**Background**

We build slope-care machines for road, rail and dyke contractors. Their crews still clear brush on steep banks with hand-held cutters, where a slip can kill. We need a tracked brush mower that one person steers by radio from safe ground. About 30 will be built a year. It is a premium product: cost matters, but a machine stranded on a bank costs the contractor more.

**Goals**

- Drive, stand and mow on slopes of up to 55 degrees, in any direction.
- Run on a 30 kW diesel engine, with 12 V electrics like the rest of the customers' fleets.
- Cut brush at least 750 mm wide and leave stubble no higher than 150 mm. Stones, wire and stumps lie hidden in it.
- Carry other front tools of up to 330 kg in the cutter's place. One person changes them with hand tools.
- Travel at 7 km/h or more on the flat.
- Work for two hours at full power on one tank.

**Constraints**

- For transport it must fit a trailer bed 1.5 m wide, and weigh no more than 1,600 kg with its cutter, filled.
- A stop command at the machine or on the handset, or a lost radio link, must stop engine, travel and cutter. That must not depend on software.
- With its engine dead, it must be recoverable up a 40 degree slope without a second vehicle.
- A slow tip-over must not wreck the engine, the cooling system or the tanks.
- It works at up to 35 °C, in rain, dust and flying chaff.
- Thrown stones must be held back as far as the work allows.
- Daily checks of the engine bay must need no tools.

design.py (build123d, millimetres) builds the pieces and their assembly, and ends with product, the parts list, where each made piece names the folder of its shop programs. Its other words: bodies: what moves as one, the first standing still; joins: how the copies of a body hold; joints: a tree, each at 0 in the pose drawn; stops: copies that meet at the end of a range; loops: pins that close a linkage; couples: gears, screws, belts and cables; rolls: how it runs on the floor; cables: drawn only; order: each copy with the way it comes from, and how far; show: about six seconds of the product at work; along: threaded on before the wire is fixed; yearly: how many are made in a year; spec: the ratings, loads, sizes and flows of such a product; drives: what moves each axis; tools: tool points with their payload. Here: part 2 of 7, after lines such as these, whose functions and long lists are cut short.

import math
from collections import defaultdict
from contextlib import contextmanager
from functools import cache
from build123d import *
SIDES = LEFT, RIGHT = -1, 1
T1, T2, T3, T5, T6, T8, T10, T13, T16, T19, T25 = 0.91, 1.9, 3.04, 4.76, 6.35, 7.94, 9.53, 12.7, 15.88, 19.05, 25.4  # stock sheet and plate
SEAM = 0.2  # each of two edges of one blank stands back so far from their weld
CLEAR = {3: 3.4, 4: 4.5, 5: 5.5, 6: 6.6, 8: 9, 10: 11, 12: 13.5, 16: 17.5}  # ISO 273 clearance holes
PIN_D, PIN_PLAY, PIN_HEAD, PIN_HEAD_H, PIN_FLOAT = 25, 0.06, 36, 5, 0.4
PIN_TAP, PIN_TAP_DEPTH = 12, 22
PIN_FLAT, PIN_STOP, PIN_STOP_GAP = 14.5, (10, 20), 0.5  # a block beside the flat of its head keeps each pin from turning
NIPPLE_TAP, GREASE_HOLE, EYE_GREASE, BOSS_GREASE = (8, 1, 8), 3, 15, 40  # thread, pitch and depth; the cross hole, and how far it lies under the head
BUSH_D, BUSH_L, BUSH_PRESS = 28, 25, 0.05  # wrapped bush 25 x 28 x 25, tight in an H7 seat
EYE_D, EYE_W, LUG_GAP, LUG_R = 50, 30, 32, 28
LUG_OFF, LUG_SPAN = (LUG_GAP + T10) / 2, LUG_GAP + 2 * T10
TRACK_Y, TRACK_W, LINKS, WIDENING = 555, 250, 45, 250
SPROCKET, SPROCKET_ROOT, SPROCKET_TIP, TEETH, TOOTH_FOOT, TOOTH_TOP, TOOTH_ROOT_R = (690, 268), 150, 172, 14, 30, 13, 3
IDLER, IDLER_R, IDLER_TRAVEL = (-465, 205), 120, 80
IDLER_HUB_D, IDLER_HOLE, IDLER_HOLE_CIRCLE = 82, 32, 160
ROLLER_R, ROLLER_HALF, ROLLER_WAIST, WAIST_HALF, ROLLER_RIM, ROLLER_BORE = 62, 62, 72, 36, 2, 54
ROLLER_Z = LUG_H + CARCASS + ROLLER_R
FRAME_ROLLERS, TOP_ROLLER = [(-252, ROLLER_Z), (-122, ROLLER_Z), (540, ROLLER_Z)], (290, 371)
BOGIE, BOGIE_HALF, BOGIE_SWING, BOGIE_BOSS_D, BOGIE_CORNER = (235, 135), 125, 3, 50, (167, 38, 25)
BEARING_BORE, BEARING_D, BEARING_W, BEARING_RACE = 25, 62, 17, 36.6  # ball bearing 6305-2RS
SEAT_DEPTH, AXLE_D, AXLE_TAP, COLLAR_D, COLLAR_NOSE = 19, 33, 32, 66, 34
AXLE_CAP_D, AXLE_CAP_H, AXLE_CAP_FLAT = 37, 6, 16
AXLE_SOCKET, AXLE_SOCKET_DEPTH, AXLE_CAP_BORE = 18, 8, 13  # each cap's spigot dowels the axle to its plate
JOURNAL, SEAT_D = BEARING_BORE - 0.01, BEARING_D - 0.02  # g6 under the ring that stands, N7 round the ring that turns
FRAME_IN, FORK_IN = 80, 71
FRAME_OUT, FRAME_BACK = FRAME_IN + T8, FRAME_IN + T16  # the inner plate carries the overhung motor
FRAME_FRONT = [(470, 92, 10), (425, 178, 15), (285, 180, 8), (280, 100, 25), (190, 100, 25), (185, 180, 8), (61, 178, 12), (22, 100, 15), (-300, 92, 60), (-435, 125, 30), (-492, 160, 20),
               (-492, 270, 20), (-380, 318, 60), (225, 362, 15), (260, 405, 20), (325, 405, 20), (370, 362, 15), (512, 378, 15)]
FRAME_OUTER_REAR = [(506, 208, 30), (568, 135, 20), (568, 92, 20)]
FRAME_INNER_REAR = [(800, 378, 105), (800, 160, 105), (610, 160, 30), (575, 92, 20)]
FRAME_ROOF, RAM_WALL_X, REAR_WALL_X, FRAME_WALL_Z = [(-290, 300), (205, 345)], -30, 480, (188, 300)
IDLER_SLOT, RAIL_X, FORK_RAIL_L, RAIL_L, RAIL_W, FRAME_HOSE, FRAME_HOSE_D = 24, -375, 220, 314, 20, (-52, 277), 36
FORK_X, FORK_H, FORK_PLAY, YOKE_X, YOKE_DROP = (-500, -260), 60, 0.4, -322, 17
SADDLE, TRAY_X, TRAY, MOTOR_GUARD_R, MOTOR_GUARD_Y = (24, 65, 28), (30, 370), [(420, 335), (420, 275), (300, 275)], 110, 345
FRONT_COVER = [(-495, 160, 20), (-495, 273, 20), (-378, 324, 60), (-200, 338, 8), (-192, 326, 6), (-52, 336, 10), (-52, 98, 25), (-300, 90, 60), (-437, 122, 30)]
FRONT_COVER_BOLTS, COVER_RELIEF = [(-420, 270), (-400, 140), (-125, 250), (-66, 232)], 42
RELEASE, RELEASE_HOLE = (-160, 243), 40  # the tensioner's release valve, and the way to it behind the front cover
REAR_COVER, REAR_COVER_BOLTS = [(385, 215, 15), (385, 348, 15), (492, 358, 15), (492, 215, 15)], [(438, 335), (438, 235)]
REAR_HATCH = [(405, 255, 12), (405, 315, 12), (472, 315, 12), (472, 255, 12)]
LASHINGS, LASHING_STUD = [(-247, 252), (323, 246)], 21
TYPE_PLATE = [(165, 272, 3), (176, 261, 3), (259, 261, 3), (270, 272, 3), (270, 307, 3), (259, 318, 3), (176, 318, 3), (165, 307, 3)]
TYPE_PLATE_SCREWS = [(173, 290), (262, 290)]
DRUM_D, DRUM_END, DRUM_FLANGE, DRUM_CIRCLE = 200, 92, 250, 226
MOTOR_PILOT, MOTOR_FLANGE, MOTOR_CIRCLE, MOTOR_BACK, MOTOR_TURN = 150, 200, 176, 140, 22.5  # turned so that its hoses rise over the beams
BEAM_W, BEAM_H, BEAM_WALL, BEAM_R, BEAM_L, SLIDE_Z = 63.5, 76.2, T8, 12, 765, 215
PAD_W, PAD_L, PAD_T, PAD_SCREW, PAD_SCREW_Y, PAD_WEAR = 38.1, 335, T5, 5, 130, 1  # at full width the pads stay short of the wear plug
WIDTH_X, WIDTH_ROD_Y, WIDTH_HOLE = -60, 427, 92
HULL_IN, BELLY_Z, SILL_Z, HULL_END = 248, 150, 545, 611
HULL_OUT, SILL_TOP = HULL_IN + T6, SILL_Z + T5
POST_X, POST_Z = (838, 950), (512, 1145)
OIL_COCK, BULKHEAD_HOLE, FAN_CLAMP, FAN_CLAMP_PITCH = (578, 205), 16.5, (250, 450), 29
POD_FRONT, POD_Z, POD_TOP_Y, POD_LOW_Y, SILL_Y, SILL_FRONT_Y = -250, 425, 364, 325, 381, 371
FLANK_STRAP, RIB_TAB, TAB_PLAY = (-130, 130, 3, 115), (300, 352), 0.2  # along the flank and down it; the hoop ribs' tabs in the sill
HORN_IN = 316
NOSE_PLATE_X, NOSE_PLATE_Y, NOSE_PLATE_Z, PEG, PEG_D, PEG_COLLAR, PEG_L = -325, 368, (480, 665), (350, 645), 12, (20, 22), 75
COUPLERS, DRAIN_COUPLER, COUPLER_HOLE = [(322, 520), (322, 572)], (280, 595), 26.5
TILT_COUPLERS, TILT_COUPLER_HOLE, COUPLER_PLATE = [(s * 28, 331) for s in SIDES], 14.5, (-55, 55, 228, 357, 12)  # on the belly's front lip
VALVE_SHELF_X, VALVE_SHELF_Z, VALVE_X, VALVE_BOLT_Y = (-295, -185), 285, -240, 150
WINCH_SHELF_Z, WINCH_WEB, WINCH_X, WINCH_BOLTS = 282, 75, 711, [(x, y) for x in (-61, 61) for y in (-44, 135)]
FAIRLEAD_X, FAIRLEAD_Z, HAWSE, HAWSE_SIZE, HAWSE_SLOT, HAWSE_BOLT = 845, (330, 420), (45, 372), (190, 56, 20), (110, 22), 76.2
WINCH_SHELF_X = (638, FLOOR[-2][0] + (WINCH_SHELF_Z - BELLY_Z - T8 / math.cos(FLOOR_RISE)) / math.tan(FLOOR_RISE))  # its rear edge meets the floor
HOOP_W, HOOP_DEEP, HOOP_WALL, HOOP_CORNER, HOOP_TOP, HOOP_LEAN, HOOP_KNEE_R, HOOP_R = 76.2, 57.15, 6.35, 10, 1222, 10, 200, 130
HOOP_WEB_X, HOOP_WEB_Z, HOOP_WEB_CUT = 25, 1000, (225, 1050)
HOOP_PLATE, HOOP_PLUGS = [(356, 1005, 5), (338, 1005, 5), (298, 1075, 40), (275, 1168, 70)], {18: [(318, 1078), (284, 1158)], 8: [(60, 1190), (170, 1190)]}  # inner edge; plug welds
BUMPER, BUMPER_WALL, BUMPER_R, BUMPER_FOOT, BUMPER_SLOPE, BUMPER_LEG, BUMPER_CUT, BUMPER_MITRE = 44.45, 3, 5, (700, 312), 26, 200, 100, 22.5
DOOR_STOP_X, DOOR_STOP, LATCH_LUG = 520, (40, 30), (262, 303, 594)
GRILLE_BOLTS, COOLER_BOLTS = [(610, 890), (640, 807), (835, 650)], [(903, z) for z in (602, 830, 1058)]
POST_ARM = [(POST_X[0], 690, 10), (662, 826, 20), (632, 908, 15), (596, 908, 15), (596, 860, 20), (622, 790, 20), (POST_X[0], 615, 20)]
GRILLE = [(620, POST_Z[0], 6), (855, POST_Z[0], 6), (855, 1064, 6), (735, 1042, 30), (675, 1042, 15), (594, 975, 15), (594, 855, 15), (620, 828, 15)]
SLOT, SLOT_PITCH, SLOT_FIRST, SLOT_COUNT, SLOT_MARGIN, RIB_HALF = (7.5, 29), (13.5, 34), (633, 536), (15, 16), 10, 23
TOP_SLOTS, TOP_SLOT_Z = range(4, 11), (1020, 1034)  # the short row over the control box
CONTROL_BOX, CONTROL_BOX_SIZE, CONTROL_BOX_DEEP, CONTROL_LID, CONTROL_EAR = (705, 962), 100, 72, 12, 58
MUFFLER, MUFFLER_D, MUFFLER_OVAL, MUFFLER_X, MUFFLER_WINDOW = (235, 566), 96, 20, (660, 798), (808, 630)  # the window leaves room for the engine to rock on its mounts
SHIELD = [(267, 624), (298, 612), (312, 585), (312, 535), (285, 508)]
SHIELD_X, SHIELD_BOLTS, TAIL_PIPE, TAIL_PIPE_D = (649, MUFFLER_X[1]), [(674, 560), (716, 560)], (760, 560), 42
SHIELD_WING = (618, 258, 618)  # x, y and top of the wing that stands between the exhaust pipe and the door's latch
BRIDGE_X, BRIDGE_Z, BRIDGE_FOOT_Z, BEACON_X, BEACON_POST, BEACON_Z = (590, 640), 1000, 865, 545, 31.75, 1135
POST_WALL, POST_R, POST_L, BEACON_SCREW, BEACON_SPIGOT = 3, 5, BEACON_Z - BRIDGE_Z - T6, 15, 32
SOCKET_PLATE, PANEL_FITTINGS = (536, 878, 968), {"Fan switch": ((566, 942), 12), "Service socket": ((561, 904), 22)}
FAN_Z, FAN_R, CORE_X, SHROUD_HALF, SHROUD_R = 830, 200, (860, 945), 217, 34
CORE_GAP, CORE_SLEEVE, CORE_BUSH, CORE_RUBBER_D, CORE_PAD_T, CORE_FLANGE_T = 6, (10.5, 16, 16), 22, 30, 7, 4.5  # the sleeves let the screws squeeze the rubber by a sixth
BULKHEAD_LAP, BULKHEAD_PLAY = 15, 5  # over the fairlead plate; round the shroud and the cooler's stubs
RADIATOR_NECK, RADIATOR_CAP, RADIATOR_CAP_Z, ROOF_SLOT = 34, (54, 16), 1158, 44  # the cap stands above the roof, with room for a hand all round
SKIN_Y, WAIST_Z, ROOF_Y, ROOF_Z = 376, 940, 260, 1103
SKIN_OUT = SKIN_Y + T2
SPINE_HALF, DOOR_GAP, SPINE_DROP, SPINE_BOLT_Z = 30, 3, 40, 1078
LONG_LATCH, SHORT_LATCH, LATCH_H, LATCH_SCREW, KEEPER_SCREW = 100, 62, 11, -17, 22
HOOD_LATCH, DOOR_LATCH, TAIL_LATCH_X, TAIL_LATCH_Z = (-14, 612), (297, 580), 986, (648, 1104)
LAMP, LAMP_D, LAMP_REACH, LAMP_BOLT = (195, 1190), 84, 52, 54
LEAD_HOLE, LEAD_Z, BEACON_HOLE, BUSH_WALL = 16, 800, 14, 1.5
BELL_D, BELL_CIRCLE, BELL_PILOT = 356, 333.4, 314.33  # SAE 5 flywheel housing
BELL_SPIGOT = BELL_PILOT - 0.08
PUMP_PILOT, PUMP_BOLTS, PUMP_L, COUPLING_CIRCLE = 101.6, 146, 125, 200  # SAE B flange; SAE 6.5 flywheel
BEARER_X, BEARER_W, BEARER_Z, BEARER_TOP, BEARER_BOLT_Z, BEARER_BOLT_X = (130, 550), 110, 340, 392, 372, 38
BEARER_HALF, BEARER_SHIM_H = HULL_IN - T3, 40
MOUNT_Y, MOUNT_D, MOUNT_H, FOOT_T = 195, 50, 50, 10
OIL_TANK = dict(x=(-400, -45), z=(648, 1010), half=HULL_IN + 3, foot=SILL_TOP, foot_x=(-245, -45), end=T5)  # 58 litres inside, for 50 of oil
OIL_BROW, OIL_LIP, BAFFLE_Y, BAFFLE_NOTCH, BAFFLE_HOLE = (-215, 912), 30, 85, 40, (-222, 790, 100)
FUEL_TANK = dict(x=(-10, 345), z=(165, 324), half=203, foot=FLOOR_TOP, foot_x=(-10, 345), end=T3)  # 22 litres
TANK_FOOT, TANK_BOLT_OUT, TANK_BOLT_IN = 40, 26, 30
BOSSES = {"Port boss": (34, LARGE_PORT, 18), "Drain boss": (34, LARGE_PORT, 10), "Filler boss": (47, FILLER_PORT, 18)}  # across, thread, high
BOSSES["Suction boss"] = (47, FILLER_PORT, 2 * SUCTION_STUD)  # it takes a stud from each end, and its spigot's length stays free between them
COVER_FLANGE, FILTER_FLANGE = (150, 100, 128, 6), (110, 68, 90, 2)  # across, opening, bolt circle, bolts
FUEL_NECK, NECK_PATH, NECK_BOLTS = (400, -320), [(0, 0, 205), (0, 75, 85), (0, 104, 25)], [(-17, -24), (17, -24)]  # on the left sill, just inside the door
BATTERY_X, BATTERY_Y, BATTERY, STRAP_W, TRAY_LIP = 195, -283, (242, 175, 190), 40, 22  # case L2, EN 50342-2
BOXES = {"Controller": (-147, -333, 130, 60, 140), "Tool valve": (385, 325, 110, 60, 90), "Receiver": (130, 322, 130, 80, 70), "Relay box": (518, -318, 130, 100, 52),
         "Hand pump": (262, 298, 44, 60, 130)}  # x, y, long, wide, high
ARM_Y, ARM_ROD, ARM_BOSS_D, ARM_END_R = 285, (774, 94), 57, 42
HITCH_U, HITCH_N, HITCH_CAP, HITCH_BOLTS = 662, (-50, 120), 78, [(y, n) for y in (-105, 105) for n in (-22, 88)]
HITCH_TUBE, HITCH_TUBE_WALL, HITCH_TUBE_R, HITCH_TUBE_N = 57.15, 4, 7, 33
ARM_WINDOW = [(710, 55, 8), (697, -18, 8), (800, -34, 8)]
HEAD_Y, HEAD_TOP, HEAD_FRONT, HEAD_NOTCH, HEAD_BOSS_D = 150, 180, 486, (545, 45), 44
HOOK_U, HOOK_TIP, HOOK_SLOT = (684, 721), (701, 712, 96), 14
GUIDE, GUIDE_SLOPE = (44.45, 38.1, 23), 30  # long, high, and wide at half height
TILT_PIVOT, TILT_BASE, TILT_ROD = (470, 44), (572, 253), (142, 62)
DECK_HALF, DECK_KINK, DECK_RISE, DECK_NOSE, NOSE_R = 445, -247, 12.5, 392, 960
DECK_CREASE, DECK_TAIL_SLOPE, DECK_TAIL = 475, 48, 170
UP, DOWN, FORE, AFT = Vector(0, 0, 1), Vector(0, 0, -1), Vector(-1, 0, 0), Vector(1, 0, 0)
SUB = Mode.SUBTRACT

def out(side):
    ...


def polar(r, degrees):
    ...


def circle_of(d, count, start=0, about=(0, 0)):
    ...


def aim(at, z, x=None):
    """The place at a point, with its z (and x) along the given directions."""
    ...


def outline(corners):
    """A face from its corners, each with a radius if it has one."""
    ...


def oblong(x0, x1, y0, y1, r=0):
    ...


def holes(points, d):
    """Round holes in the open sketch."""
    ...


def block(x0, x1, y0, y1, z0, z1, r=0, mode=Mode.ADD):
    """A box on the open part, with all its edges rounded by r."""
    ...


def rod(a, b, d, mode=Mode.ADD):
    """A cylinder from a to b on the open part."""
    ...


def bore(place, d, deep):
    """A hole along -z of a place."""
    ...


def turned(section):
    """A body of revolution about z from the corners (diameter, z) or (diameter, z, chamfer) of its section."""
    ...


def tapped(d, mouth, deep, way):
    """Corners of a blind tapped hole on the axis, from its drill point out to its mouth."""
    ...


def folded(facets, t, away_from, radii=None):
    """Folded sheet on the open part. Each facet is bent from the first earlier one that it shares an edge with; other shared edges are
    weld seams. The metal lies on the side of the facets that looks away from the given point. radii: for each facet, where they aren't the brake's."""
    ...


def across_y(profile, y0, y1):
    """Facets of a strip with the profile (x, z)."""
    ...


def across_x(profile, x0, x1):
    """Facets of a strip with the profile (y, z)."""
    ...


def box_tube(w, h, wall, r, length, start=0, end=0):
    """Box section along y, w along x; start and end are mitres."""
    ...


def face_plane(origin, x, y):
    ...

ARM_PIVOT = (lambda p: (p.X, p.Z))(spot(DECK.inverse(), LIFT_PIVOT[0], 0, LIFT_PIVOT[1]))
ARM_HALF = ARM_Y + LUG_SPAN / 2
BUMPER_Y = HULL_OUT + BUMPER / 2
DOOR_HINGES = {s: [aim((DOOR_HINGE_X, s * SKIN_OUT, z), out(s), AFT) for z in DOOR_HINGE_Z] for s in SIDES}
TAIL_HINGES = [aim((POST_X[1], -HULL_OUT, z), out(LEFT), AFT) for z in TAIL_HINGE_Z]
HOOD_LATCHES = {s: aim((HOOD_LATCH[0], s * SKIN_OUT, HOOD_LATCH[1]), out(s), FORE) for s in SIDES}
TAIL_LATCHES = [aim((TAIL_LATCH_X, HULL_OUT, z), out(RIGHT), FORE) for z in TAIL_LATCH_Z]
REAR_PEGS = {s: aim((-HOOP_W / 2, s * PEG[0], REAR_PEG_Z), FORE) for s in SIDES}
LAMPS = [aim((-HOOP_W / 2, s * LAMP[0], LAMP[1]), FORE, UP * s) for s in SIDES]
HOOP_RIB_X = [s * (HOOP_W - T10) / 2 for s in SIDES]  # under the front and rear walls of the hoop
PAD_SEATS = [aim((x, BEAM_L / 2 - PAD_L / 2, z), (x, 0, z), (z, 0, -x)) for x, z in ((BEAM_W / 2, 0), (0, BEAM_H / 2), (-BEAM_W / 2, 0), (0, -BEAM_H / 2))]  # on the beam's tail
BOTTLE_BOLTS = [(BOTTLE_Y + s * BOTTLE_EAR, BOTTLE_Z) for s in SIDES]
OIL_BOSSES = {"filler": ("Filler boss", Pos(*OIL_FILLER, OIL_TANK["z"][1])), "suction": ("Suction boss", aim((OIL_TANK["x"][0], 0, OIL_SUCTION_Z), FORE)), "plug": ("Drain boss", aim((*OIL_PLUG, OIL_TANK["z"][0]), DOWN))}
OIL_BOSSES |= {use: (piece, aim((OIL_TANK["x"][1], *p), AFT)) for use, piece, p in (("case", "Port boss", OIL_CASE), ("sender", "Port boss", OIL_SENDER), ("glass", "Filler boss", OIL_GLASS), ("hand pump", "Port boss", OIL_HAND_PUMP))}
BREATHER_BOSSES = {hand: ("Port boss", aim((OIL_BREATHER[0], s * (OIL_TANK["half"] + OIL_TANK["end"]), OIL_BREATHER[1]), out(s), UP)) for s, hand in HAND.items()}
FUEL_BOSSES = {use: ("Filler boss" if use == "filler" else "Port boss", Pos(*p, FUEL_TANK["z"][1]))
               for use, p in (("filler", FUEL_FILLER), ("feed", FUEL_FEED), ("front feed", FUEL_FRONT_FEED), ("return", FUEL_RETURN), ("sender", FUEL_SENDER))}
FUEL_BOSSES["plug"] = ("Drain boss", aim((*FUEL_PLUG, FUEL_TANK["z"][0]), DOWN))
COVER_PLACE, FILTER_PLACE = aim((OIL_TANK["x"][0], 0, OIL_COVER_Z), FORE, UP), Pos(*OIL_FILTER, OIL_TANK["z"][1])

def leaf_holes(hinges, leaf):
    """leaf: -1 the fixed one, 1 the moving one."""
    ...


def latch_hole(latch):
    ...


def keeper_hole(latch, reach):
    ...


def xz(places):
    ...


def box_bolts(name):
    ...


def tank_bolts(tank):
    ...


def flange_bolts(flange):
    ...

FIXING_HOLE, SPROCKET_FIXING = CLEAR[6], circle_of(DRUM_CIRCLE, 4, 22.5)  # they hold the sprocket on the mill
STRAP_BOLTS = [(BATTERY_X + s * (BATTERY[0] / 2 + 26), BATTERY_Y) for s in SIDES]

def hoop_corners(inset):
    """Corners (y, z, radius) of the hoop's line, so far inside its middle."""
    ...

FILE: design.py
def sill_bolts(side):
    spots = {8: tank_bolts(OIL_TANK) + STRAP_BOLTS, 6: [p for name in BOXES for p in box_bolts(name)] + [(FUEL_NECK[0] + x, FUEL_NECK[1] + y) for x, y in NECK_BOLTS]}
    return {d: [p for p in group if p[1] * side > 0] for d, group in spots.items()}


def sill(side):
    step = -HOOP_W / 2
    corners = [(POD_FRONT, HULL_IN), (HULL_END, HULL_IN), (HULL_END, SILL_Y, 6), (step, SILL_Y, 3), (step, SILL_FRONT_Y, 3), (POD_FRONT, SILL_FRONT_Y, 6)]
    with BuildPart() as plate:
        with BuildSketch():
            add(outline([(c[0], side * c[1], *c[2:]) for c in corners]))
            for d, spots in sill_bolts(side).items():
                holes(spots, CLEAR[d])
            holes([(0, side * (SKIN_OUT - HOOP_DEEP / 2))], 14)  # drains the hoop
            with Locations(*[(x, side * sum(RIB_TAB) / 2) for x in HOOP_RIB_X]):
                Rectangle(T10 + 2 * TAB_PLAY, RIB_TAB[1] - RIB_TAB[0] + 2 * TAB_PLAY, mode=SUB)
        extrude(amount=T5)
    return plate.part


@cache
def make_left_sill():
    return sill(LEFT)


@cache
def make_right_sill():
    return sill(RIGHT)


@cache
def make_door_stop():
    with BuildPart() as stop:
        with BuildSketch(Plane.XZ):
            add(outline([(-DOOR_STOP[0] / 2, 0), (DOOR_STOP[0] / 2, 0), (DOOR_STOP[0] / 2, DOOR_STOP[1], 8), (-DOOR_STOP[0] / 2, DOOR_STOP[1], 8)]))
        extrude(amount=T5 / 2, both=True)
    return stop.part


@cache
def make_latch_lug():
    (inner, outer, top), (y, z) = LATCH_LUG, DOOR_LATCH
    with BuildPart() as lug:
        with BuildSketch(Plane.YZ):
            add(outline([(inner, SILL_TOP), (outer, SILL_TOP), (outer, top, 4), (inner, top, 10)]))
            holes([(y + LATCH_SCREW, z)], 5)
        extrude(amount=T5 / 2, both=True)
    return lug.part


@cache
def make_nose_plate():
    with BuildPart() as plate:
        with BuildSketch(Plane.YZ):
            add(outline([(HULL_OUT, NOSE_PLATE_Z[0]), (NOSE_PLATE_Y, NOSE_PLATE_Z[0], 15), (NOSE_PLATE_Y, NOSE_PLATE_Z[1], 15), (PEG[0] - 30, NOSE_PLATE_Z[1], 10), (HULL_OUT + 5, 612, 10), (HULL_OUT + 5, SILL_Z + 10), (HULL_OUT, SILL_Z)]))
            holes(COUPLERS, COUPLER_HOLE)
            holes([DRAIN_COUPLER], BULKHEAD_HOLE)
            holes([PEG], PEG_D + 0.3)
        extrude(amount=T6 / 2, both=True)
    return plate.part


@cache
def make_coupler_plate():
    with BuildPart() as plate:
        with BuildSketch(Plane.YZ):
            add(outline(oblong(*COUPLER_PLATE)))
            holes(TILT_COUPLERS, TILT_COUPLER_HOLE)
        extrude(amount=-T6)
    return plate.part


@cache
def make_hood_peg():
    d, long = PEG_COLLAR
    return turned([(0, -T6), (PEG_D, -T6, 0.5), (PEG_D, 0), (d, 0), (d, long, 0.5), (PEG_D, long), (PEG_D, PEG_L - 10), (PEG_D / 2, PEG_L), (0, PEG_L)])


def shelf(x, t, bolts, d):
    with BuildPart() as plate:
        with BuildSketch():
            add(outline(oblong(*x, -HULL_IN, HULL_IN)))
            holes(bolts, d)
        extrude(amount=t)
    return plate.part


@cache
def make_valve_shelf():
    return shelf(VALVE_SHELF_X, T8, [(VALVE_X, s * VALVE_BOLT_Y) for s in SIDES], 8)


@cache
def make_winch_shelf():
    return shelf(WINCH_SHELF_X, T13, [(WINCH_X + x, y) for x, y in WINCH_BOLTS], 10)


@cache
def make_winch_shelf_web():
    with BuildPart() as web:
        with BuildSketch(Plane.YZ):
            add(outline(oblong(-HULL_IN, HULL_IN, T13 - WINCH_WEB, T13)))
        extrude(amount=-T8)
    return web.part


@cache
def make_fairlead_plate():
    (y, z), (wide, high) = HAWSE, HAWSE_SLOT
    with BuildPart() as plate:
        with BuildSketch(Plane.YZ):
            add(outline(oblong(-HULL_IN, HULL_IN, *FAIRLEAD_Z)))
            with Locations(HAWSE):
                SlotOverall(wide + 16, high + 16, mode=SUB)  # the rope touches only the hawse
            holes([(y + s * HAWSE_BOLT, z) for s in SIDES], 10)
        extrude(amount=-T13)
    return plate.part


def hoop_holes():
    """Place and diameter of each hole in the hoop: threads, the ways in and out for the lamps' leads, and the seats of two hood pegs."""
    hinges = [(p, 5) for s in SIDES for p in leaf_holes(DOOR_HINGES[s], -1) + [latch_hole(HOOD_LATCHES[s])]]
    leads = LAMPS + [aim((0, s * (SKIN_OUT - HOOP_DEEP), LEAD_Z), out(-s)) for s in SIDES]
    return hinges + [(p * Pos(0, -LAMP_BOLT), 6) for p in LAMPS] + [(p, LEAD_HOLE) for p in leads] + [(p, PEG_D + 0.3) for p in REAR_PEGS.values()]


@cache
def make_hoop():
    foot = hoop_corners(0)[0]
    line = [e for e in (Plane.YZ * outline(hoop_corners(0))).edges() if e.center().Z > SILL_TOP + 1]
    with BuildPart() as hoop:
        with BuildSketch(Plane.XY.offset(SILL_TOP)):
            with Locations((0, foot[0])):
                RectangleRounded(HOOP_W, HOOP_DEEP, HOOP_CORNER)
                RectangleRounded(HOOP_W - 2 * HOOP_WALL, HOOP_DEEP - 2 * HOOP_WALL, HOOP_CORNER - HOOP_WALL, mode=SUB)
        sweep(path=Wire(line))
        for place, d in hoop_holes():
            bore(place * Pos(0, 0, 1), d, HOOP_WALL + 3)
    return hoop.part


@cache
def make_hoop_web():
    y, z = HOOP_WEB_CUT
    with BuildPart() as web:
        with BuildSketch(Plane.YZ):
            add(outline(hoop_corners(HOOP_DEEP / 2 + SEAM)))
            add(outline(oblong(-SKIN_Y, SKIN_Y, HOOP_WEB_Z, ROOF_Z)), mode=Mode.INTERSECT)
            add(outline([(-y - 60, HOOP_WEB_Z - 10), (y + 60, HOOP_WEB_Z - 10), (y, z, 40), (-y, z, 40)]), mode=SUB)
            holes([(0, SPINE_BOLT_Z)], CLEAR[6])
        extrude(amount=T5 / 2, both=True)
    return web.part


@cache
def make_hoop_plate():
    right = [hoop_corners(HOOP_CORNER - HOOP_DEEP / 2)[3], *HOOP_PLATE]
    with BuildPart() as plate:  # stiffens the hoop's top and corners
        with BuildSketch(Plane.YZ):
            add(outline(right + [(-y, z, r) for y, z, r in right[::-1]]))
            for d, spots in HOOP_PLUGS.items():
                holes([(s * y, z) for s in SIDES for y, z in spots], d)
        extrude(amount=T3)
    return plate.part


@cache
def make_bumper_leg():
    return box_tube(BUMPER, BUMPER, BUMPER_WALL, BUMPER_R, BUMPER_LEG, 0, BUMPER_MITRE)


@cache
def make_bumper_corner():
    return box_tube(BUMPER, BUMPER, BUMPER_WALL, BUMPER_R, BUMPER_CUT * math.sqrt(2), BUMPER_MITRE, BUMPER_MITRE)


@cache
def make_bumper_bar():
    return box_tube(BUMPER, BUMPER, BUMPER_WALL, BUMPER_R, 2 * (BUMPER_Y - BUMPER_CUT), BUMPER_MITRE, BUMPER_MITRE)


def cooler_post(small_holes):
    with BuildPart() as post:
        with BuildSketch(Plane.XZ):
            add(outline([(POST_X[0], POST_Z[0]), (POST_X[1], POST_Z[0]), (POST_X[1], POST_Z[1]), (POST_X[0], POST_Z[1]), *POST_ARM]))
            holes(GRILLE_BOLTS, CLEAR[8])
            holes(COOLER_BOLTS, CORE_BUSH)
            holes(xz(small_holes), 5)
        extrude(amount=T6 / 2, both=True)
    return post.part


@cache
def make_left_cooler_post():
    return cooler_post(leaf_holes(TAIL_HINGES, -1))


@cache
def make_right_cooler_post():
    return cooler_post([keeper_hole(latch, LONG_LATCH) for latch in TAIL_LATCHES])


@cache
def make_cooler_roof():
    with BuildPart() as roof:
        with BuildSketch():
            add(outline(oblong(*POST_X, -HULL_IN, HULL_IN)))
            with Locations((POST_X[1], 0)):  # the radiator's neck slides into it, and its cap stands free above
                SlotCenterToCenter(2 * (POST_X[1] - COOLER_BOLTS[0][0]), ROOF_SLOT, mode=SUB)
        extrude(amount=-T5)
    return roof.part


@cache
def make_cooler_bulkhead():
    opening = 2 * (SHROUD_HALF + BULKHEAD_PLAY)
    with BuildPart() as bulkhead:  # carries the rear tower's sideways load from the roof, past the cheeks' necks, into the fairlead plate
        with BuildSketch(Plane.YZ):
            add(outline(oblong(-HULL_IN, HULL_IN, FAIRLEAD_Z[1] - BULKHEAD_LAP, POST_Z[1] - T5)))
            with Locations((0, FAN_Z)):
                RectangleRounded(opening, opening, SHROUD_R + BULKHEAD_PLAY, mode=SUB)
            for name, port in COOLER_PORTS.items():
                holes([(port.position.Y, port.position.Z)], COOLER_STUBS[name] + 2 * BULKHEAD_PLAY)
            holes(BOTTLE_BOLTS, 6)
        extrude(amount=T5)
    return bulkhead.part


def grille(cutouts, studs):
    """A slotted side plate. The slots keep clear of its rim, the diagonal rib, the bolts and the cut-outs."""
    rim = outline(GRILLE)
    keep = [rim.outer_wire(), *[outline(c) for c in cutouts], *[Vertex(*p, 0) for p in GRILLE_BOLTS + studs]]
    rib = Edge.make_line(GRILLE_BOLTS[1], GRILLE_BOLTS[2])
    slots = []
    for i in range(SLOT_COUNT[0]):
        for j in range(SLOT_COUNT[1]):
            x, z = SLOT_FIRST[0] + i * SLOT_PITCH[0], SLOT_FIRST[1] + j * SLOT_PITCH[1]
            steps = [z + (SLOT[1] - SLOT[0]) * (k / 4 - 0.5) for k in range(5)]
            free = [h for h in steps if rim.is_inside((x, h)) and rib.distance_to((x, h)) > RIB_HALF and all(k.distance_to((x, h)) > SLOT_MARGIN + 5 * isinstance(k, Vertex) for k in keep)]
            if len(free) > 1 and steps.index(free[-1]) - steps.index(free[0]) == len(free) - 1:
                slots.append(outline(oblong(x - SLOT[0] / 2, x + SLOT[0] / 2, free[0] - SLOT[0] / 2, free[-1] + SLOT[0] / 2, SLOT[0] / 2)))
    for x in (SLOT_FIRST[0] + i * SLOT_PITCH[0] for i in TOP_SLOTS if cutouts):
        slots.append(outline(oblong(x - SLOT[0] / 2, x + SLOT[0] / 2, *TOP_SLOT_Z, SLOT[0] / 2)))
    with BuildPart() as plate:
        with BuildSketch(Plane.XZ):
            add(rim)
            add(slots + [outline(c) for c in cutouts], mode=SUB)
            holes(GRILLE_BOLTS, CLEAR[8])
            if studs:
                holes(studs, 5)
        extrude(amount=T3 / 2, both=True)
    return plate.part


@cache
def make_left_grille():
    return grille([], [])


@cache
def make_right_grille():
    (x, z), half = CONTROL_BOX, CONTROL_BOX_SIZE / 2 + 1.5
    cutouts = [oblong(x - half, x + half, z - half, z + half, 6), oblong(GRILLE[0][0] - 20, MUFFLER_WINDOW[0], POST_Z[0] - 20, MUFFLER_WINDOW[1], 10)]
    return grille(cutouts, [(x + s * CONTROL_EAR, z) for s in SIDES])


@cache
def make_beacon_bridge():
    (x0, x1), y, tip = BRIDGE_X, HULL_IN - T6, BEACON_X - 28
    top = [(x0, -y), (x1, -y), (x1, y), (x0, y), (x0, 60), (tip, 28), (tip, -28), (x0, -60)]
    legs = [across_x([(s * y, BRIDGE_Z), (s * y, BRIDGE_FOOT_Z)], x0, x1)[0] for s in SIDES]
    with BuildPart() as bridge:
        folded([[(*p, BRIDGE_Z) for p in top], *legs], T6, (x0, 0, BRIDGE_FOOT_Z))
        rod((GRILLE_BOLTS[0][0], -HULL_OUT, GRILLE_BOLTS[0][1]), (GRILLE_BOLTS[0][0], HULL_OUT, GRILLE_BOLTS[0][1]), CLEAR[8], SUB)
        bore(Pos(BEACON_X, 0, BRIDGE_Z + T6), BEACON_HOLE, T6)  # for the beacon's lead
    return bridge.part


@cache
def make_socket_plate():
    x, low, high = SOCKET_PLATE
    with BuildPart() as plate:
        with BuildSketch(Plane.XZ):
            add(outline([(BRIDGE_X[0], low), (BRIDGE_X[0], high), (x, high, 12), (x, low, 12)]))
            for centre, d in PANEL_FITTINGS.values():
                holes([centre], d + 0.3)
        extrude(amount=T6 / 2, both=True)
    return plate.part


@cache
def make_beacon_post():
    with BuildPart() as post:
        add(box_tube(BEACON_POST, BEACON_POST, POST_WALL, POST_R, POST_L))
        for z in (SPINE_BOLT_Z, BEACON_Z - BEACON_SCREW):  # top cover; the beacon's clamp screw
            bore(aim((-BEACON_POST / 2, z - BEACON_Z + POST_L / 2, 0), FORE), CLEAR[6], POST_WALL)
    return post.part


@cache
def make_exhaust_shield():
    with BuildPart() as shield:
        folded(across_x(SHIELD, *SHIELD_X), T2, (SHIELD_X[0], *MUFFLER))
        for k in (0, 1, 3):
            a, b = Vector(0, *SHIELD[k]), Vector(0, *SHIELD[k + 1])
            with BuildSketch(face_plane((a + b) / 2 + AFT * (sum(SHIELD_X) / 2), AFT, (b - a).normalized())):
                with GridLocations(28, 12, 5, 2):
                    SlotOverall(21, 6)
            extrude(amount=2 * T2, both=True, mode=SUB)
        for (x, z), d in [(p, CLEAR[8]) for p in SHIELD_BOLTS] + [(TAIL_PIPE, TAIL_PIPE_D - 4)]:
            bore(aim((x, SHIELD[2][0] + T2, z), out(RIGHT)), d, T2)
    return shield.part


@cache
def make_shield_end():
    (tip, y, top), x, low = SHIELD_WING, SHIELD_X[0], SHIELD[-1][1]
    end = [(y, top), (SHIELD[1][0] - 12, top), *[(a + T2, z) for a, z in SHIELD[1:]], (y, low)]
    with BuildPart() as plate:  # keeps the heat of the silencer and its pipe off the door's rubber latch, and fingers off both
        folded([[(x, *p) for p in end], *across_x([(y, low), (y, top)], tip, x)], T2, (MUFFLER_X[1], 0, low))
    return plate.part


@cache
def make_engine_bearer():
    profile = [(-BEARER_HALF, BEARER_TOP), (-BEARER_HALF, BEARER_Z - T6), (BEARER_HALF, BEARER_Z - T6), (BEARER_HALF, BEARER_TOP)]
    with BuildPart() as bearer:
        folded(across_x(profile, -BEARER_W / 2, BEARER_W / 2), T6, (0, -1000, 0))
        for s in SIDES:
            rod((s * BEARER_BOLT_X, -HULL_IN, BEARER_BOLT_Z), (s * BEARER_BOLT_X, HULL_IN, BEARER_BOLT_Z), CLEAR[12], SUB)
            bore(Pos(0, s * MOUNT_Y, BEARER_Z), CLEAR[10], T6)
    return bearer.part


@cache
def make_bearer_shim():
    with BuildPart() as shim:  # slid in once the engine is down; its thickness is chosen to fill the gap to the cheek
        with BuildSketch(Plane.XZ):
            RectangleRounded(BEARER_W, BEARER_SHIM_H, 4)
            holes([(s * BEARER_BOLT_X, 0) for s in SIDES], CLEAR[12])
        extrude(amount=T3 / 2, both=True)
    return shim.part


@cache
def make_pump_plate():
    with BuildPart() as plate:
        add(Rot(0, 90, 0) * turned([(PUMP_PILOT, -T13), (BELL_D + 12, -T13), (BELL_D + 12, 0), (BELL_SPIGOT, 0), (BELL_SPIGOT, T19 - T13), (PUMP_PILOT, T19 - T13)]))  # SAE B pilot, SAE 5 spigot
        with BuildSketch(Plane.YZ.offset(-T13)):
            for spots, d in ((circle_of(BELL_CIRCLE, 8, 22.5), CLEAR[10]), (circle_of(PUMP_BOLTS, 2), 12)):
                with Locations(*spots):
                    Circle(d / 2)
        extrude(amount=T19, mode=SUB)
    return plate.part


@cache
def make_battery_tray():
    long, wide, foot, ear = BATTERY[0] / 2 - 8, BATTERY[1] / 2 + 0.3, STRAP_BOLTS[1][0] - BATTERY_X, STRAP_W / 2
    half = [(long, -wide), (long, -wide + 20), (foot + 14, -ear), (foot + 14, ear), (long, wide - 20), (long, wide)]
    lips = [across_x([(s * wide, T2), (s * wide, TRAY_LIP)], -long, long)[0] for s in SIDES]
    with BuildPart() as tray:
        folded([[(s * x, s * y, T2) for s in SIDES for x, y in half], *lips], T2, (0, 0, TRAY_LIP))
        for s in SIDES:
            bore(Pos(s * foot, 0, T2), CLEAR[8], T2)
    return tray.part


@cache
def make_battery_strap():
    half, foot = BATTERY[0] / 2 + 0.3, STRAP_BOLTS[1][0] - BATTERY_X
    profile = [(-foot - 14, 0), (-half, 0), (-half, BATTERY[2]), (half, BATTERY[2]), (half, 0), (foot + 14, 0)]
    with BuildPart() as strap:
        folded(across_y(profile, -STRAP_W / 2, STRAP_W / 2), T2, (-foot, 0, -100))
        for s in SIDES:
            bore(Pos(s * foot, 0, T2), CLEAR[8], T2)
    return strap.part


# ---------------------------------------------------------------- tanks

def boss_holes(bosses, t=T3):
    """Cuts the seats of those bosses that stand on the open part."""
    for piece, place in bosses.values():
        bore(place, BOSSES[piece][0] - 5.6, t)


def tank_shell(tank, front_top):
    (x0, x1), (z0, z1) = tank["x"], tank["z"]
    folded(across_y([(x0, front_top), (x0, z0), (x1, z0), (x1, z1 - T3)], -tank["half"], tank["half"]), T3, (x0 - 100, 0, z1))


def tank_end(tank, side, top, bosses):
    """top: the corners of its upper edge, from the rear."""
    (x0, _), (z0, z1), (f0, f1), y, low, t = tank["x"], tank["z"], tank["foot_x"], side * tank["half"], tank["foot"], tank["end"]
    wall = [(f0, low), (f1, low), *top] + ([(x0, z0), (f0 - 40, z0), (f0, z0 - 40)] if f0 > x0 else [])
    with BuildPart() as end:
        folded([[(x, y, z) for x, z in wall], *across_x([(y, low), (y + side * TANK_FOOT, low)], f0, f1)], t, (0, 0, z1))
        for x, at in tank_bolts(tank):
            bore(Pos(x, at, low + t), CLEAR[8], t)
        boss_holes(bosses, t)
    return end.part


def oil_tank_top():
    """It falls to the front, under the hood's crown."""
    (x0, x1), z1 = OIL_TANK["x"], OIL_TANK["z"][1]
    return [(x1, z1), (OIL_BROW[0], z1), (x0, OIL_BROW[1])]


@cache
def make_oil_tank_shell():
    with BuildPart() as shell:
        tank_shell(OIL_TANK, OIL_BROW[1] - OIL_LIP)
        boss_holes(OIL_BOSSES)
        bore(COVER_PLACE, COVER_FLANGE[1], T3)
    return shell.part


@cache
def make_oil_tank_lid():
    with BuildPart() as lid:
        folded(across_y(oil_tank_top() + [(OIL_TANK["x"][0], OIL_BROW[1] - OIL_LIP)], -OIL_TANK["half"], OIL_TANK["half"]), T3, FILTER_PLACE.position + UP)
        boss_holes(OIL_BOSSES)
        bore(FILTER_PLACE, FILTER_FLANGE[1], T3)
    return lid.part


@cache
def make_left_oil_tank_end():
    return tank_end(OIL_TANK, LEFT, oil_tank_top(), BREATHER_BOSSES)


@cache
def make_right_oil_tank_end():
    return tank_end(OIL_TANK, RIGHT, oil_tank_top(), BREATHER_BOSSES)


@cache
def make_oil_tank_baffle():
    (x0, x1), z0 = OIL_TANK["x"], OIL_TANK["z"][0]
    corners = [(x0, z0), (x1, z0), *oil_tank_top()]
    with BuildPart() as baffle:  # ties lid, floor and walls together; oil and air pass at its corners
        with BuildSketch(Plane.XZ):
            add(outline(corners))
            offset(amount=-T3, kind=Kind.INTERSECTION)
            holes(corners, BAFFLE_NOTCH * 2)
            holes([BAFFLE_HOLE[:2]], BAFFLE_HOLE[2])
        extrude(amount=T3 / 2, both=True)
    return baffle.part


def tank_flange(size, opening, hole, t):
    with BuildPart() as flange:
        with BuildSketch():
            Circle(size[0] / 2)
            if opening:
                Circle(size[1] / 2, mode=SUB)
            holes(flange_bolts(size), hole)
        extrude(amount=t)
    return flange.part


@cache
def make_cover_flange():
    return tank_flange(COVER_FLANGE, True, 6, T8)


@cache
def make_filter_flange():
    return tank_flange(FILTER_FLANGE, True, 6, T8)


@cache
def make_tank_cover():
    return tank_flange(COVER_FLANGE, False, CLEAR[6], T5)  # bedded on liquid gasket; it opens the way to the strainer


@cache
def make_fuel_tank_shell():
    with BuildPart() as shell:
        tank_shell(FUEL_TANK, FUEL_TANK["z"][1] - T3)
        boss_holes(FUEL_BOSSES)
    return shell.part


@cache
def make_fuel_tank_lid():
    with BuildPart() as lid:
        with BuildSketch(Plane.XY.offset(FUEL_TANK["z"][1])):
            add(outline(oblong(*FUEL_TANK["x"], -FUEL_TANK["half"], FUEL_TANK["half"])))
        extrude(amount=-T3)
        boss_holes(FUEL_BOSSES)
    return lid.part


@cache
def make_fuel_tank_end():
    return tank_end(FUEL_TANK, RIGHT, [(x, FUEL_TANK["z"][1]) for x in FUEL_TANK["x"][::-1]], {})


def weld_boss(d, port, high):
    return turned([(port, -T3), (d - 6, -T3, 0.5), (d - 6, 0), (d, 0), (d, high, 1), (port, high)])


@cache
def make_port_boss():
    return weld_boss(*BOSSES["Port boss"])


@cache
def make_drain_boss():
    return weld_boss(*BOSSES["Drain boss"])


@cache
def make_filler_boss():
    return weld_boss(*BOSSES["Filler boss"])


@cache
def make_suction_boss():
    return weld_boss(*BOSSES["Suction boss"])

# ---------------------------------------------------------------- track units

def frame_plate(rear, t, features):
    """A side plate of the track frame; features: (centres, diameter) of its own holes."""
    with BuildPart() as plate:
        with BuildSketch(Plane.XZ):
            add(outline(FRAME_FRONT + rear))
            with Locations((IDLER[0], IDLER[1])):
                SlotCenterToCenter(2 * IDLER_TRAVEL + 10, IDLER_SLOT, mode=SUB)  # the idler's bolts run in it
            holes([*FRAME_ROLLERS, TOP_ROLLER], AXLE_SOCKET)
            holes([BOGIE], PIN_D)
            for centres, d in features:
                holes(centres, d)
            if rear is FRAME_OUTER_REAR:
                add(outline(REAR_HATCH), mode=SUB)
        extrude(amount=t / 2, both=True)
    return plate.part


@cache
def make_outer_frame_plate():
    return frame_plate(FRAME_OUTER_REAR, T8, [(FRONT_COVER_BOLTS + REAR_COVER_BOLTS, 6), (LASHINGS, CLEAR[12]), ([RELEASE], RELEASE_HOLE), (TYPE_PLATE_SCREWS, 4)])


@cache
def make_inner_frame_plate():
    return frame_plate(FRAME_INNER_REAR, T16, [([SPROCKET], MOTOR_PILOT + 0.3), (circle_of(MOTOR_CIRCLE, 8, 22.5 - MOTOR_TURN, SPROCKET), CLEAR[12]), ([FRAME_HOSE], FRAME_HOSE_D)])


@cache
def make_frame_roof():
    with BuildPart() as roof:
        with BuildSketch():
            add(outline(oblong(0, math.dist(*FRAME_ROOF), -FRAME_IN, FRAME_IN)))
        extrude(amount=T5)
    return roof.part


@cache
def make_frame_wall():
    with BuildPart() as wall:
        with BuildSketch(Plane.YZ):
            add(outline(oblong(-FRAME_IN, FRAME_IN, *FRAME_WALL_Z)))
            holes([(0, IDLER[1])], CLEAR[12])  # the ram's bolt
            holes([(0, 255)], 32)  # mud drains through it
        extrude(amount=T25)
    return wall.part


def rail(long):
    with BuildPart() as bar:
        with BuildSketch(Plane.XZ):
            RectangleRounded(long, RAIL_W, 4)
        extrude(amount=T8 / 2, both=True)
    return bar.part


@cache
def make_frame_rail():
    return rail(RAIL_L)  # the bogie stops on it


@cache
def make_fork_rail():
    return rail(FORK_RAIL_L)


@cache
def make_slide_beam():
    with BuildPart() as beam:
        add(box_tube(BEAM_W, BEAM_H, BEAM_WALL, BEAM_R, BEAM_L))
        for seat in PAD_SEATS:
            for s in SIDES:
                bore(seat * Pos(0, s * PAD_SCREW_Y), PAD_SCREW, BEAM_WALL)
    return beam.part


@cache
def make_hose_tray():
    half = (TRAY_X[1] - TRAY_X[0]) / 2
    with BuildPart() as tray:  # carries the motor's hoses, and its step keeps them inboard of the track
        folded(across_x([(TRACK_Y - FRAME_BACK, TRAY[0][1]), *TRAY], -half, half), T3, (0, 0, 1000))
    return tray.part


@cache
def make_motor_guard():
    half = (TRACK_Y - FRAME_BACK - MOTOR_GUARD_Y) / 2
    with BuildPart() as guard:  # under and behind the motor's hose ends
        folded(across_y(circle_of(2 * MOTOR_GUARD_R, 8, 202.5)[:5], -half, half), T5, (0, 0, 0))
    return guard.part


@cache
def make_type_plate():
    with BuildPart() as plate:
        with BuildSketch(Plane.XZ):
            add(outline(TYPE_PLATE))
            holes(TYPE_PLATE_SCREWS, CLEAR[4])
        extrude(amount=T1 / 2, both=True)
    return plate.part


@cache
def make_frame_lug():
    root = TRACK_Y - FRAME_BACK - WIDTH_ROD_Y
    with BuildPart() as lug:
        with BuildSketch():
            add(outline([(-40, root), (-LUG_R, -LUG_R, 24), (LUG_R, -LUG_R, 24), (40, root)]))
            holes([(0, 0)], PIN_D)
        extrude(amount=T10 / 2, both=True)
    return lug.part


@cache
def make_front_frame_cover():
    with BuildPart() as cover:
        with BuildSketch(Plane.XZ):
            add(outline(FRONT_COVER))
            holes(FRONT_COVER_BOLTS, CLEAR[6])
            holes(LASHINGS[:1], CLEAR[12])
            holes(FRAME_ROLLERS[:2], COVER_RELIEF)
        extrude(amount=T3 / 2, both=True)
    return cover.part


@cache
def make_rear_frame_cover():
    with BuildPart() as cover:
        with BuildSketch(Plane.XZ):
            add(outline(REAR_COVER))
            holes(REAR_COVER_BOLTS, CLEAR[6])
        extrude(amount=T3 / 2, both=True)
    return cover.part


@cache
def make_bogie_plate():
    (end, high, r), low = BOGIE_CORNER, ROLLER_Z - BOGIE[1] - 34
    with BuildPart() as plate:
        with BuildSketch(Plane.XZ):
            add(outline([(-end, low, 28), (end, low, 28), (end, high, r), (-end, high, r)]))
            holes([(s * BOGIE_HALF, ROLLER_Z - BOGIE[1]) for s in SIDES], AXLE_SOCKET)
            holes([(0, 0)], BOGIE_BOSS_D + 0.4)
        extrude(amount=T8 / 2, both=True)
    return plate.part


def bushed_boss(d, long):
    return turned([(BUSH_D, -long / 2, 1), (d, -long / 2, 1), (d, long / 2, 1), (BUSH_D, long / 2, 1)])


@cache
def make_bogie_boss():
    return bushed_boss(BOGIE_BOSS_D, 2 * FRAME_IN - 1)


@cache
def make_fork_plate():
    with BuildPart() as plate:
        with BuildSketch(Plane.XZ):
            add(outline(oblong(*FORK_X, IDLER[1] - FORK_H / 2, IDLER[1] + FORK_H / 2, 8)))
            holes([IDLER], CLEAR[12])
        extrude(amount=T8 / 2, both=True)
    return plate.part


@cache
def make_idler_saddle():
    start, end, half = SADDLE
    with BuildPart() as saddle:  # the track's pull goes from the idler's collar into it, past the bolt
        with BuildSketch(Plane.XZ):
            add(outline(oblong(start, end, -half, half)))
            Circle(COLLAR_D / 2 + 0.1, mode=SUB)
        extrude(amount=T6 / 2, both=True)
    return saddle.part


@cache
def make_fork_yoke():
    with BuildPart() as yoke:
        with BuildSketch(Plane.YZ):
            add(outline(oblong(-FORK_IN, FORK_IN, -YOKE_DROP, FORK_H / 2)))
            holes([(0, 0)], CLEAR[12])
        extrude(amount=T25)
    return yoke.part


def wheel_bore():
    """Corners of the bore for two 6305 bearings, from +z to -z."""
    seat = ROLLER_HALF - SEAT_DEPTH
    return [(SEAT_D, ROLLER_HALF, 1), (SEAT_D, seat), (ROLLER_BORE, seat), (ROLLER_BORE, -seat), (SEAT_D, -seat), (SEAT_D, -ROLLER_HALF, 1)]


@cache
def make_track_roller():
    d = 2 * ROLLER_R
    return turned([(d, -ROLLER_HALF, 3), (d, -WAIST_HALF, ROLLER_RIM), (ROLLER_WAIST, -WAIST_HALF), (ROLLER_WAIST, WAIST_HALF), (d, WAIST_HALF, ROLLER_RIM), (d, ROLLER_HALF, 3), *wheel_bore()])


@cache
def make_idler_hub():
    return turned([(IDLER_HUB_D, -ROLLER_HALF, 2), (IDLER_HUB_D, ROLLER_HALF, 2), *wheel_bore()])


@cache
def make_idler_disc():
    with BuildPart() as disc:
        with BuildSketch():
            Circle(IDLER_R)
            holes([(0, 0)], IDLER_HUB_D + 0.4)
            holes(circle_of(IDLER_HOLE_CIRCLE, 6), IDLER_HOLE)
        extrude(amount=T25 / 2, both=True)
    return disc.part


def axle(plates):
    """For side plates that stand so far from the middle."""
    shoulder, half = ROLLER_HALF - SEAT_DEPTH, plates - T1 / 2 - 0.3
    floor = half - AXLE_SOCKET_DEPTH
    end = [(AXLE_D, shoulder, 0.5), (JOURNAL, shoulder), (JOURNAL, half, 1), (AXLE_SOCKET, half), (AXLE_SOCKET, floor), *tapped(12, floor, AXLE_TAP - AXLE_SOCKET_DEPTH, -1)[::-1]]
    return turned([(d, -z, *chamfer) for d, z, *chamfer in end[::-1]] + end)


@cache
def make_long_axle():
    return axle(FRAME_IN)


@cache
def make_short_axle():
    return axle(FORK_IN)


def collar(plates):
    """Clamps a bearing's inner ring to the axle's shoulder and shields its seal from mud."""
    start, shield, reach = ROLLER_HALF - SEAT_DEPTH + BEARING_W, ROLLER_HALF + 1, plates - T1 / 2
    return turned([(BEARING_BORE + 0.1, start, 0.5), (COLLAR_NOSE, start), (COLLAR_NOSE, shield), (COLLAR_D, shield), (COLLAR_D, reach, 1), (BEARING_BORE + 0.1, reach, 0.5)])


@cache
def make_long_collar():
    return collar(FRAME_IN)


@cache
def make_short_collar():
    return collar(FORK_IN)


@cache
def make_wheel_shim():
    with BuildPart() as shim:  # slid in once the wheel is between its plates; its thickness is chosen to fill the gap
        with BuildSketch():
            Circle(COLLAR_D / 2)
            Circle(AXLE_SOCKET / 2 + 0.25, mode=SUB)
        extrude(amount=T1)
    return shim.part


def axle_cap(t):
    """Its spigot goes through a plate of that thickness into the axle's end, and bears the wheel's load in shear."""
    spigot, tip = AXLE_SOCKET - 0.15, 1 - t - AXLE_SOCKET_DEPTH
    with BuildPart() as cap:
        add(turned([(AXLE_CAP_BORE, tip), (spigot, tip, 1), (spigot, 0), (AXLE_CAP_D, 0), (AXLE_CAP_D, AXLE_CAP_H, 1), (AXLE_CAP_BORE, AXLE_CAP_H)]))
        for s in SIDES:
            block(*sorted((s * AXLE_CAP_FLAT, s * AXLE_CAP_D)), -AXLE_CAP_D, AXLE_CAP_D, 0, AXLE_CAP_H, mode=SUB)
    return cap.part


@cache
def make_short_axle_cap():
    return axle_cap(T8)


@cache
def make_long_axle_cap():
    return axle_cap(T16)


@cache
def make_sprocket():
    root = SPROCKET_ROOT - 0.1
    with BuildPart() as sprocket:
        with BuildSketch():
            Circle(root)
            with PolarLocations(0, TEETH):
                add(outline([(root - 5, -TOOTH_FOOT / 2 - 2), (SPROCKET_TIP, -TOOTH_TOP / 2, 5), (SPROCKET_TIP, TOOTH_TOP / 2, 5), (root - 5, TOOTH_FOOT / 2 + 2)]))
            fillet([v for v in vertices() if abs(Vector(v).length - root) < 0.01], TOOTH_ROOT_R)
            holes([(0, 0)], DRUM_D)
            holes(SPROCKET_FIXING, FIXING_HOLE)
            holes(circle_of(DRUM_CIRCLE, 8), CLEAR[12])
        extrude(amount=T25 / 2, both=True)
    return sprocket.part


# ---------------------------------------------------------------- pins

def pin(span, grease):
    """A headed pin through lugs that are span apart outside; a bolt and washer at its tip keep it in. Grease comes out so far under the head."""
    d, tip, (tap, pitch, deep) = PIN_D - PIN_PLAY, -span - PIN_FLOAT, NIPPLE_TAP
    core, floor = tap - pitch, -grease - 1
    with BuildPart() as part:
        add(turned([*tapped(PIN_TAP, tip, PIN_TAP_DEPTH, 1), (d, tip, 1), (d, 0), (PIN_HEAD, 0), (PIN_HEAD, PIN_HEAD_H, 1),
                    (tap, PIN_HEAD_H), (tap, PIN_HEAD_H - deep), (core, PIN_HEAD_H - deep), (core, floor), (0, floor - 0.3 * core)]))
        block(PIN_FLAT, PIN_HEAD, -PIN_HEAD, PIN_HEAD, 0, PIN_HEAD_H, mode=SUB)
        rod((0, 0, -grease), (0, d, -grease), GREASE_HOLE, SUB)
    return part.part


@cache
def make_pin_stop():
    with BuildPart() as stop:
        with BuildSketch():
            RectangleRounded(*PIN_STOP, 1)
        extrude(amount=T5)
    return stop.part


@cache
def make_eye_pin():
    return pin(LUG_SPAN, EYE_GREASE)


@cache
def make_lift_pin():
    return pin(HORN_IN + T10 - HULL_IN, BOSS_GREASE)


@cache
def make_bogie_pin():
    return pin(FRAME_OUT + FRAME_BACK, BOSS_GREASE)


@cache
def make_eye_spacer():
    half = (HORN_IN - HULL_OUT - EYE_W) / 4 - 0.3
    return turned([(PIN_D + 0.2, -half, 0.5), (37, -half, 0.5), (37, half, 0.5), (PIN_D + 0.2, half, 0.5)])


# ---------------------------------------------------------------- lift and headstock

@cache
def make_lift_arm():
    (u, n), (rod_u, rod_n), front, r = ARM_PIVOT, ARM_ROD, HITCH_U + T10, ARM_END_R
    corners = [(front, HITCH_N[0]), (front, HITCH_N[1]), (HITCH_U + HITCH_CAP, HITCH_N[1]), (rod_u + LUG_R, rod_n + LUG_R + 2, LUG_R - 2), (rod_u + 38, 22, 40), (900, -12, 100),
               (u + r, n + r, r - 2), (u + r, n - r, r - 2), (760, -85, 100)]
    with BuildPart() as arm:
        with BuildSketch(Plane.XZ):
            add(outline(corners))
            add(outline(ARM_WINDOW), mode=SUB)
            holes([ARM_ROD], PIN_D)
            holes([ARM_PIVOT], ARM_BOSS_D + 0.4)
        extrude(amount=T10 / 2, both=True)
    return arm.part


@cache
def make_arm_boss():
    return bushed_boss(ARM_BOSS_D, HORN_IN - HULL_OUT - 1)


@cache
def make_hitch_plate():
    with BuildPart() as plate:
        with BuildSketch(Plane.YZ):
            add(outline(oblong(-ARM_HALF - 6, ARM_HALF + 6, *HITCH_N, 5)))
            holes(HITCH_BOLTS, CLEAR[16])
        extrude(amount=T10)
    return plate.part


@cache
def make_hitch_cap():
    with BuildPart() as cap:
        with BuildSketch():
            add(outline(oblong(HITCH_U, HITCH_U + HITCH_CAP - 2, -ARM_HALF - 6, ARM_HALF + 6, 4)))
            for s in SIDES:  # the tool's hooks drop into these
                add(outline(oblong(HOOK_U[0] - 1, HOOK_U[1] + 1, s * HEAD_Y - HOOK_SLOT / 2, s * HEAD_Y + HOOK_SLOT / 2, 1)), mode=SUB)
        extrude(amount=T5)
    return cap.part


@cache
def make_hitch_guide():
    long, high, wide = GUIDE
    lean = high / 2 * math.tan(math.radians(GUIDE_SLOPE))
    with BuildPart() as guide:  # a hook that comes down up to 20 mm aside slides off it into its slot
        with BuildSketch(Plane.YZ):
            add(outline([(0, -high / 2), (lean + wide, -high / 2), (lean + wide, high / 2), (2 * lean, high / 2)]))
        extrude(amount=long / 2, both=True)
    return guide.part


@cache
def make_hitch_tube():
    return box_tube(HITCH_TUBE, HITCH_TUBE, HITCH_TUBE_WALL, HITCH_TUBE_R, 2 * ARM_Y - LUG_SPAN)


@cache
def make_headstock_side():
    (u, n), seat = TILT_PIVOT, HITCH_N[1] + T5 + 0.5
    (front, rear), (*tip, low), under = HOOK_U, HOOK_TIP, HITCH_N[1] - 1
    hook = [(HITCH_U, seat), (front, seat), (front, under, 3), (tip[0], low, 5), (tip[1], low, 5), (rear, under, 8), (rear, 160, 20), (HITCH_U, HEAD_TOP, 10)]  # its taper draws the tool to the hitch
    with BuildPart() as side:
        with BuildSketch(Plane.XZ):
            add(outline([(u - 39, n - 17, 30), (HITCH_U - 40, HITCH_N[0], 20), (HITCH_U, HITCH_N[0]), *hook, (HEAD_FRONT, HEAD_TOP, 8)]))
            holes([TILT_PIVOT], HEAD_BOSS_D + 0.4)
        extrude(amount=T10 / 2, both=True)
    return side.part


@cache
def make_headstock_boss():
    return bushed_boss(HEAD_BOSS_D, LUG_GAP - 1)


@cache
def make_headstock_back():
    half = HEAD_Y - T10 / 2
    with BuildPart() as back:
        with BuildSketch(Plane.YZ):
            add(outline(oblong(-half, half, HITCH_N[0], HEAD_TOP - T10)))
            holes(HITCH_BOLTS, CLEAR[16])
        extrude(amount=-T10)
    return back.part


@cache
def make_headstock_top():
    half, (deep, wide) = HEAD_Y - T10 / 2, HEAD_NOTCH
    with BuildPart() as top:
        with BuildSketch():
            add(outline([(HEAD_FRONT + 4, -half), (HITCH_U, -half), (HITCH_U, half), (HEAD_FRONT + 4, half), (HEAD_FRONT + 4, wide + 20, 10), (deep, wide, 15), (deep, -wide, 15), (HEAD_FRONT + 4, -wide - 20, 10)]))
        extrude(amount=-T10)
    return top.part


@cache
def make_mast_gusset():
    back, top, front = HITCH_U - T10, HEAD_TOP - T10, HEAD_NOTCH[0] + 8
    with BuildPart() as gusset:  # takes the mast's moment down to the back plate
        with BuildSketch(Plane.XZ):
            add(outline([(back, top), (front, top), (front, top - 15), (back - 15, 0), (back, 0)]))
        extrude(amount=T10 / 2, both=True)
    return gusset.part


@cache
def make_mast_plate():
    u, n = TILT_BASE
    with BuildPart() as mast:
        with BuildSketch(Plane.XZ):
            add(outline([(HEAD_NOTCH[0] + 8, HEAD_TOP), (HITCH_U - 8, HEAD_TOP), (u + 20, n + LUG_R, LUG_R), (u - LUG_R - 4, n + LUG_R, LUG_R)]))
            holes([TILT_BASE], PIN_D)
        extrude(amount=T10 / 2, both=True)
    return mast.part


# ---------------------------------------------------------------- deck

def deck_profile(nose):
    """The top of the deck from a point so far up its nose to the end of its tail."""
    rise, fall = polar(nose, 180 - DECK_RISE), polar(DECK_TAIL, -DECK_TAIL_SLOPE)
    return [(DECK_KINK + rise[0], rise[1]), (DECK_KINK, 0), (DECK_CREASE, 0), (DECK_CREASE + fall[0], fall[1])]
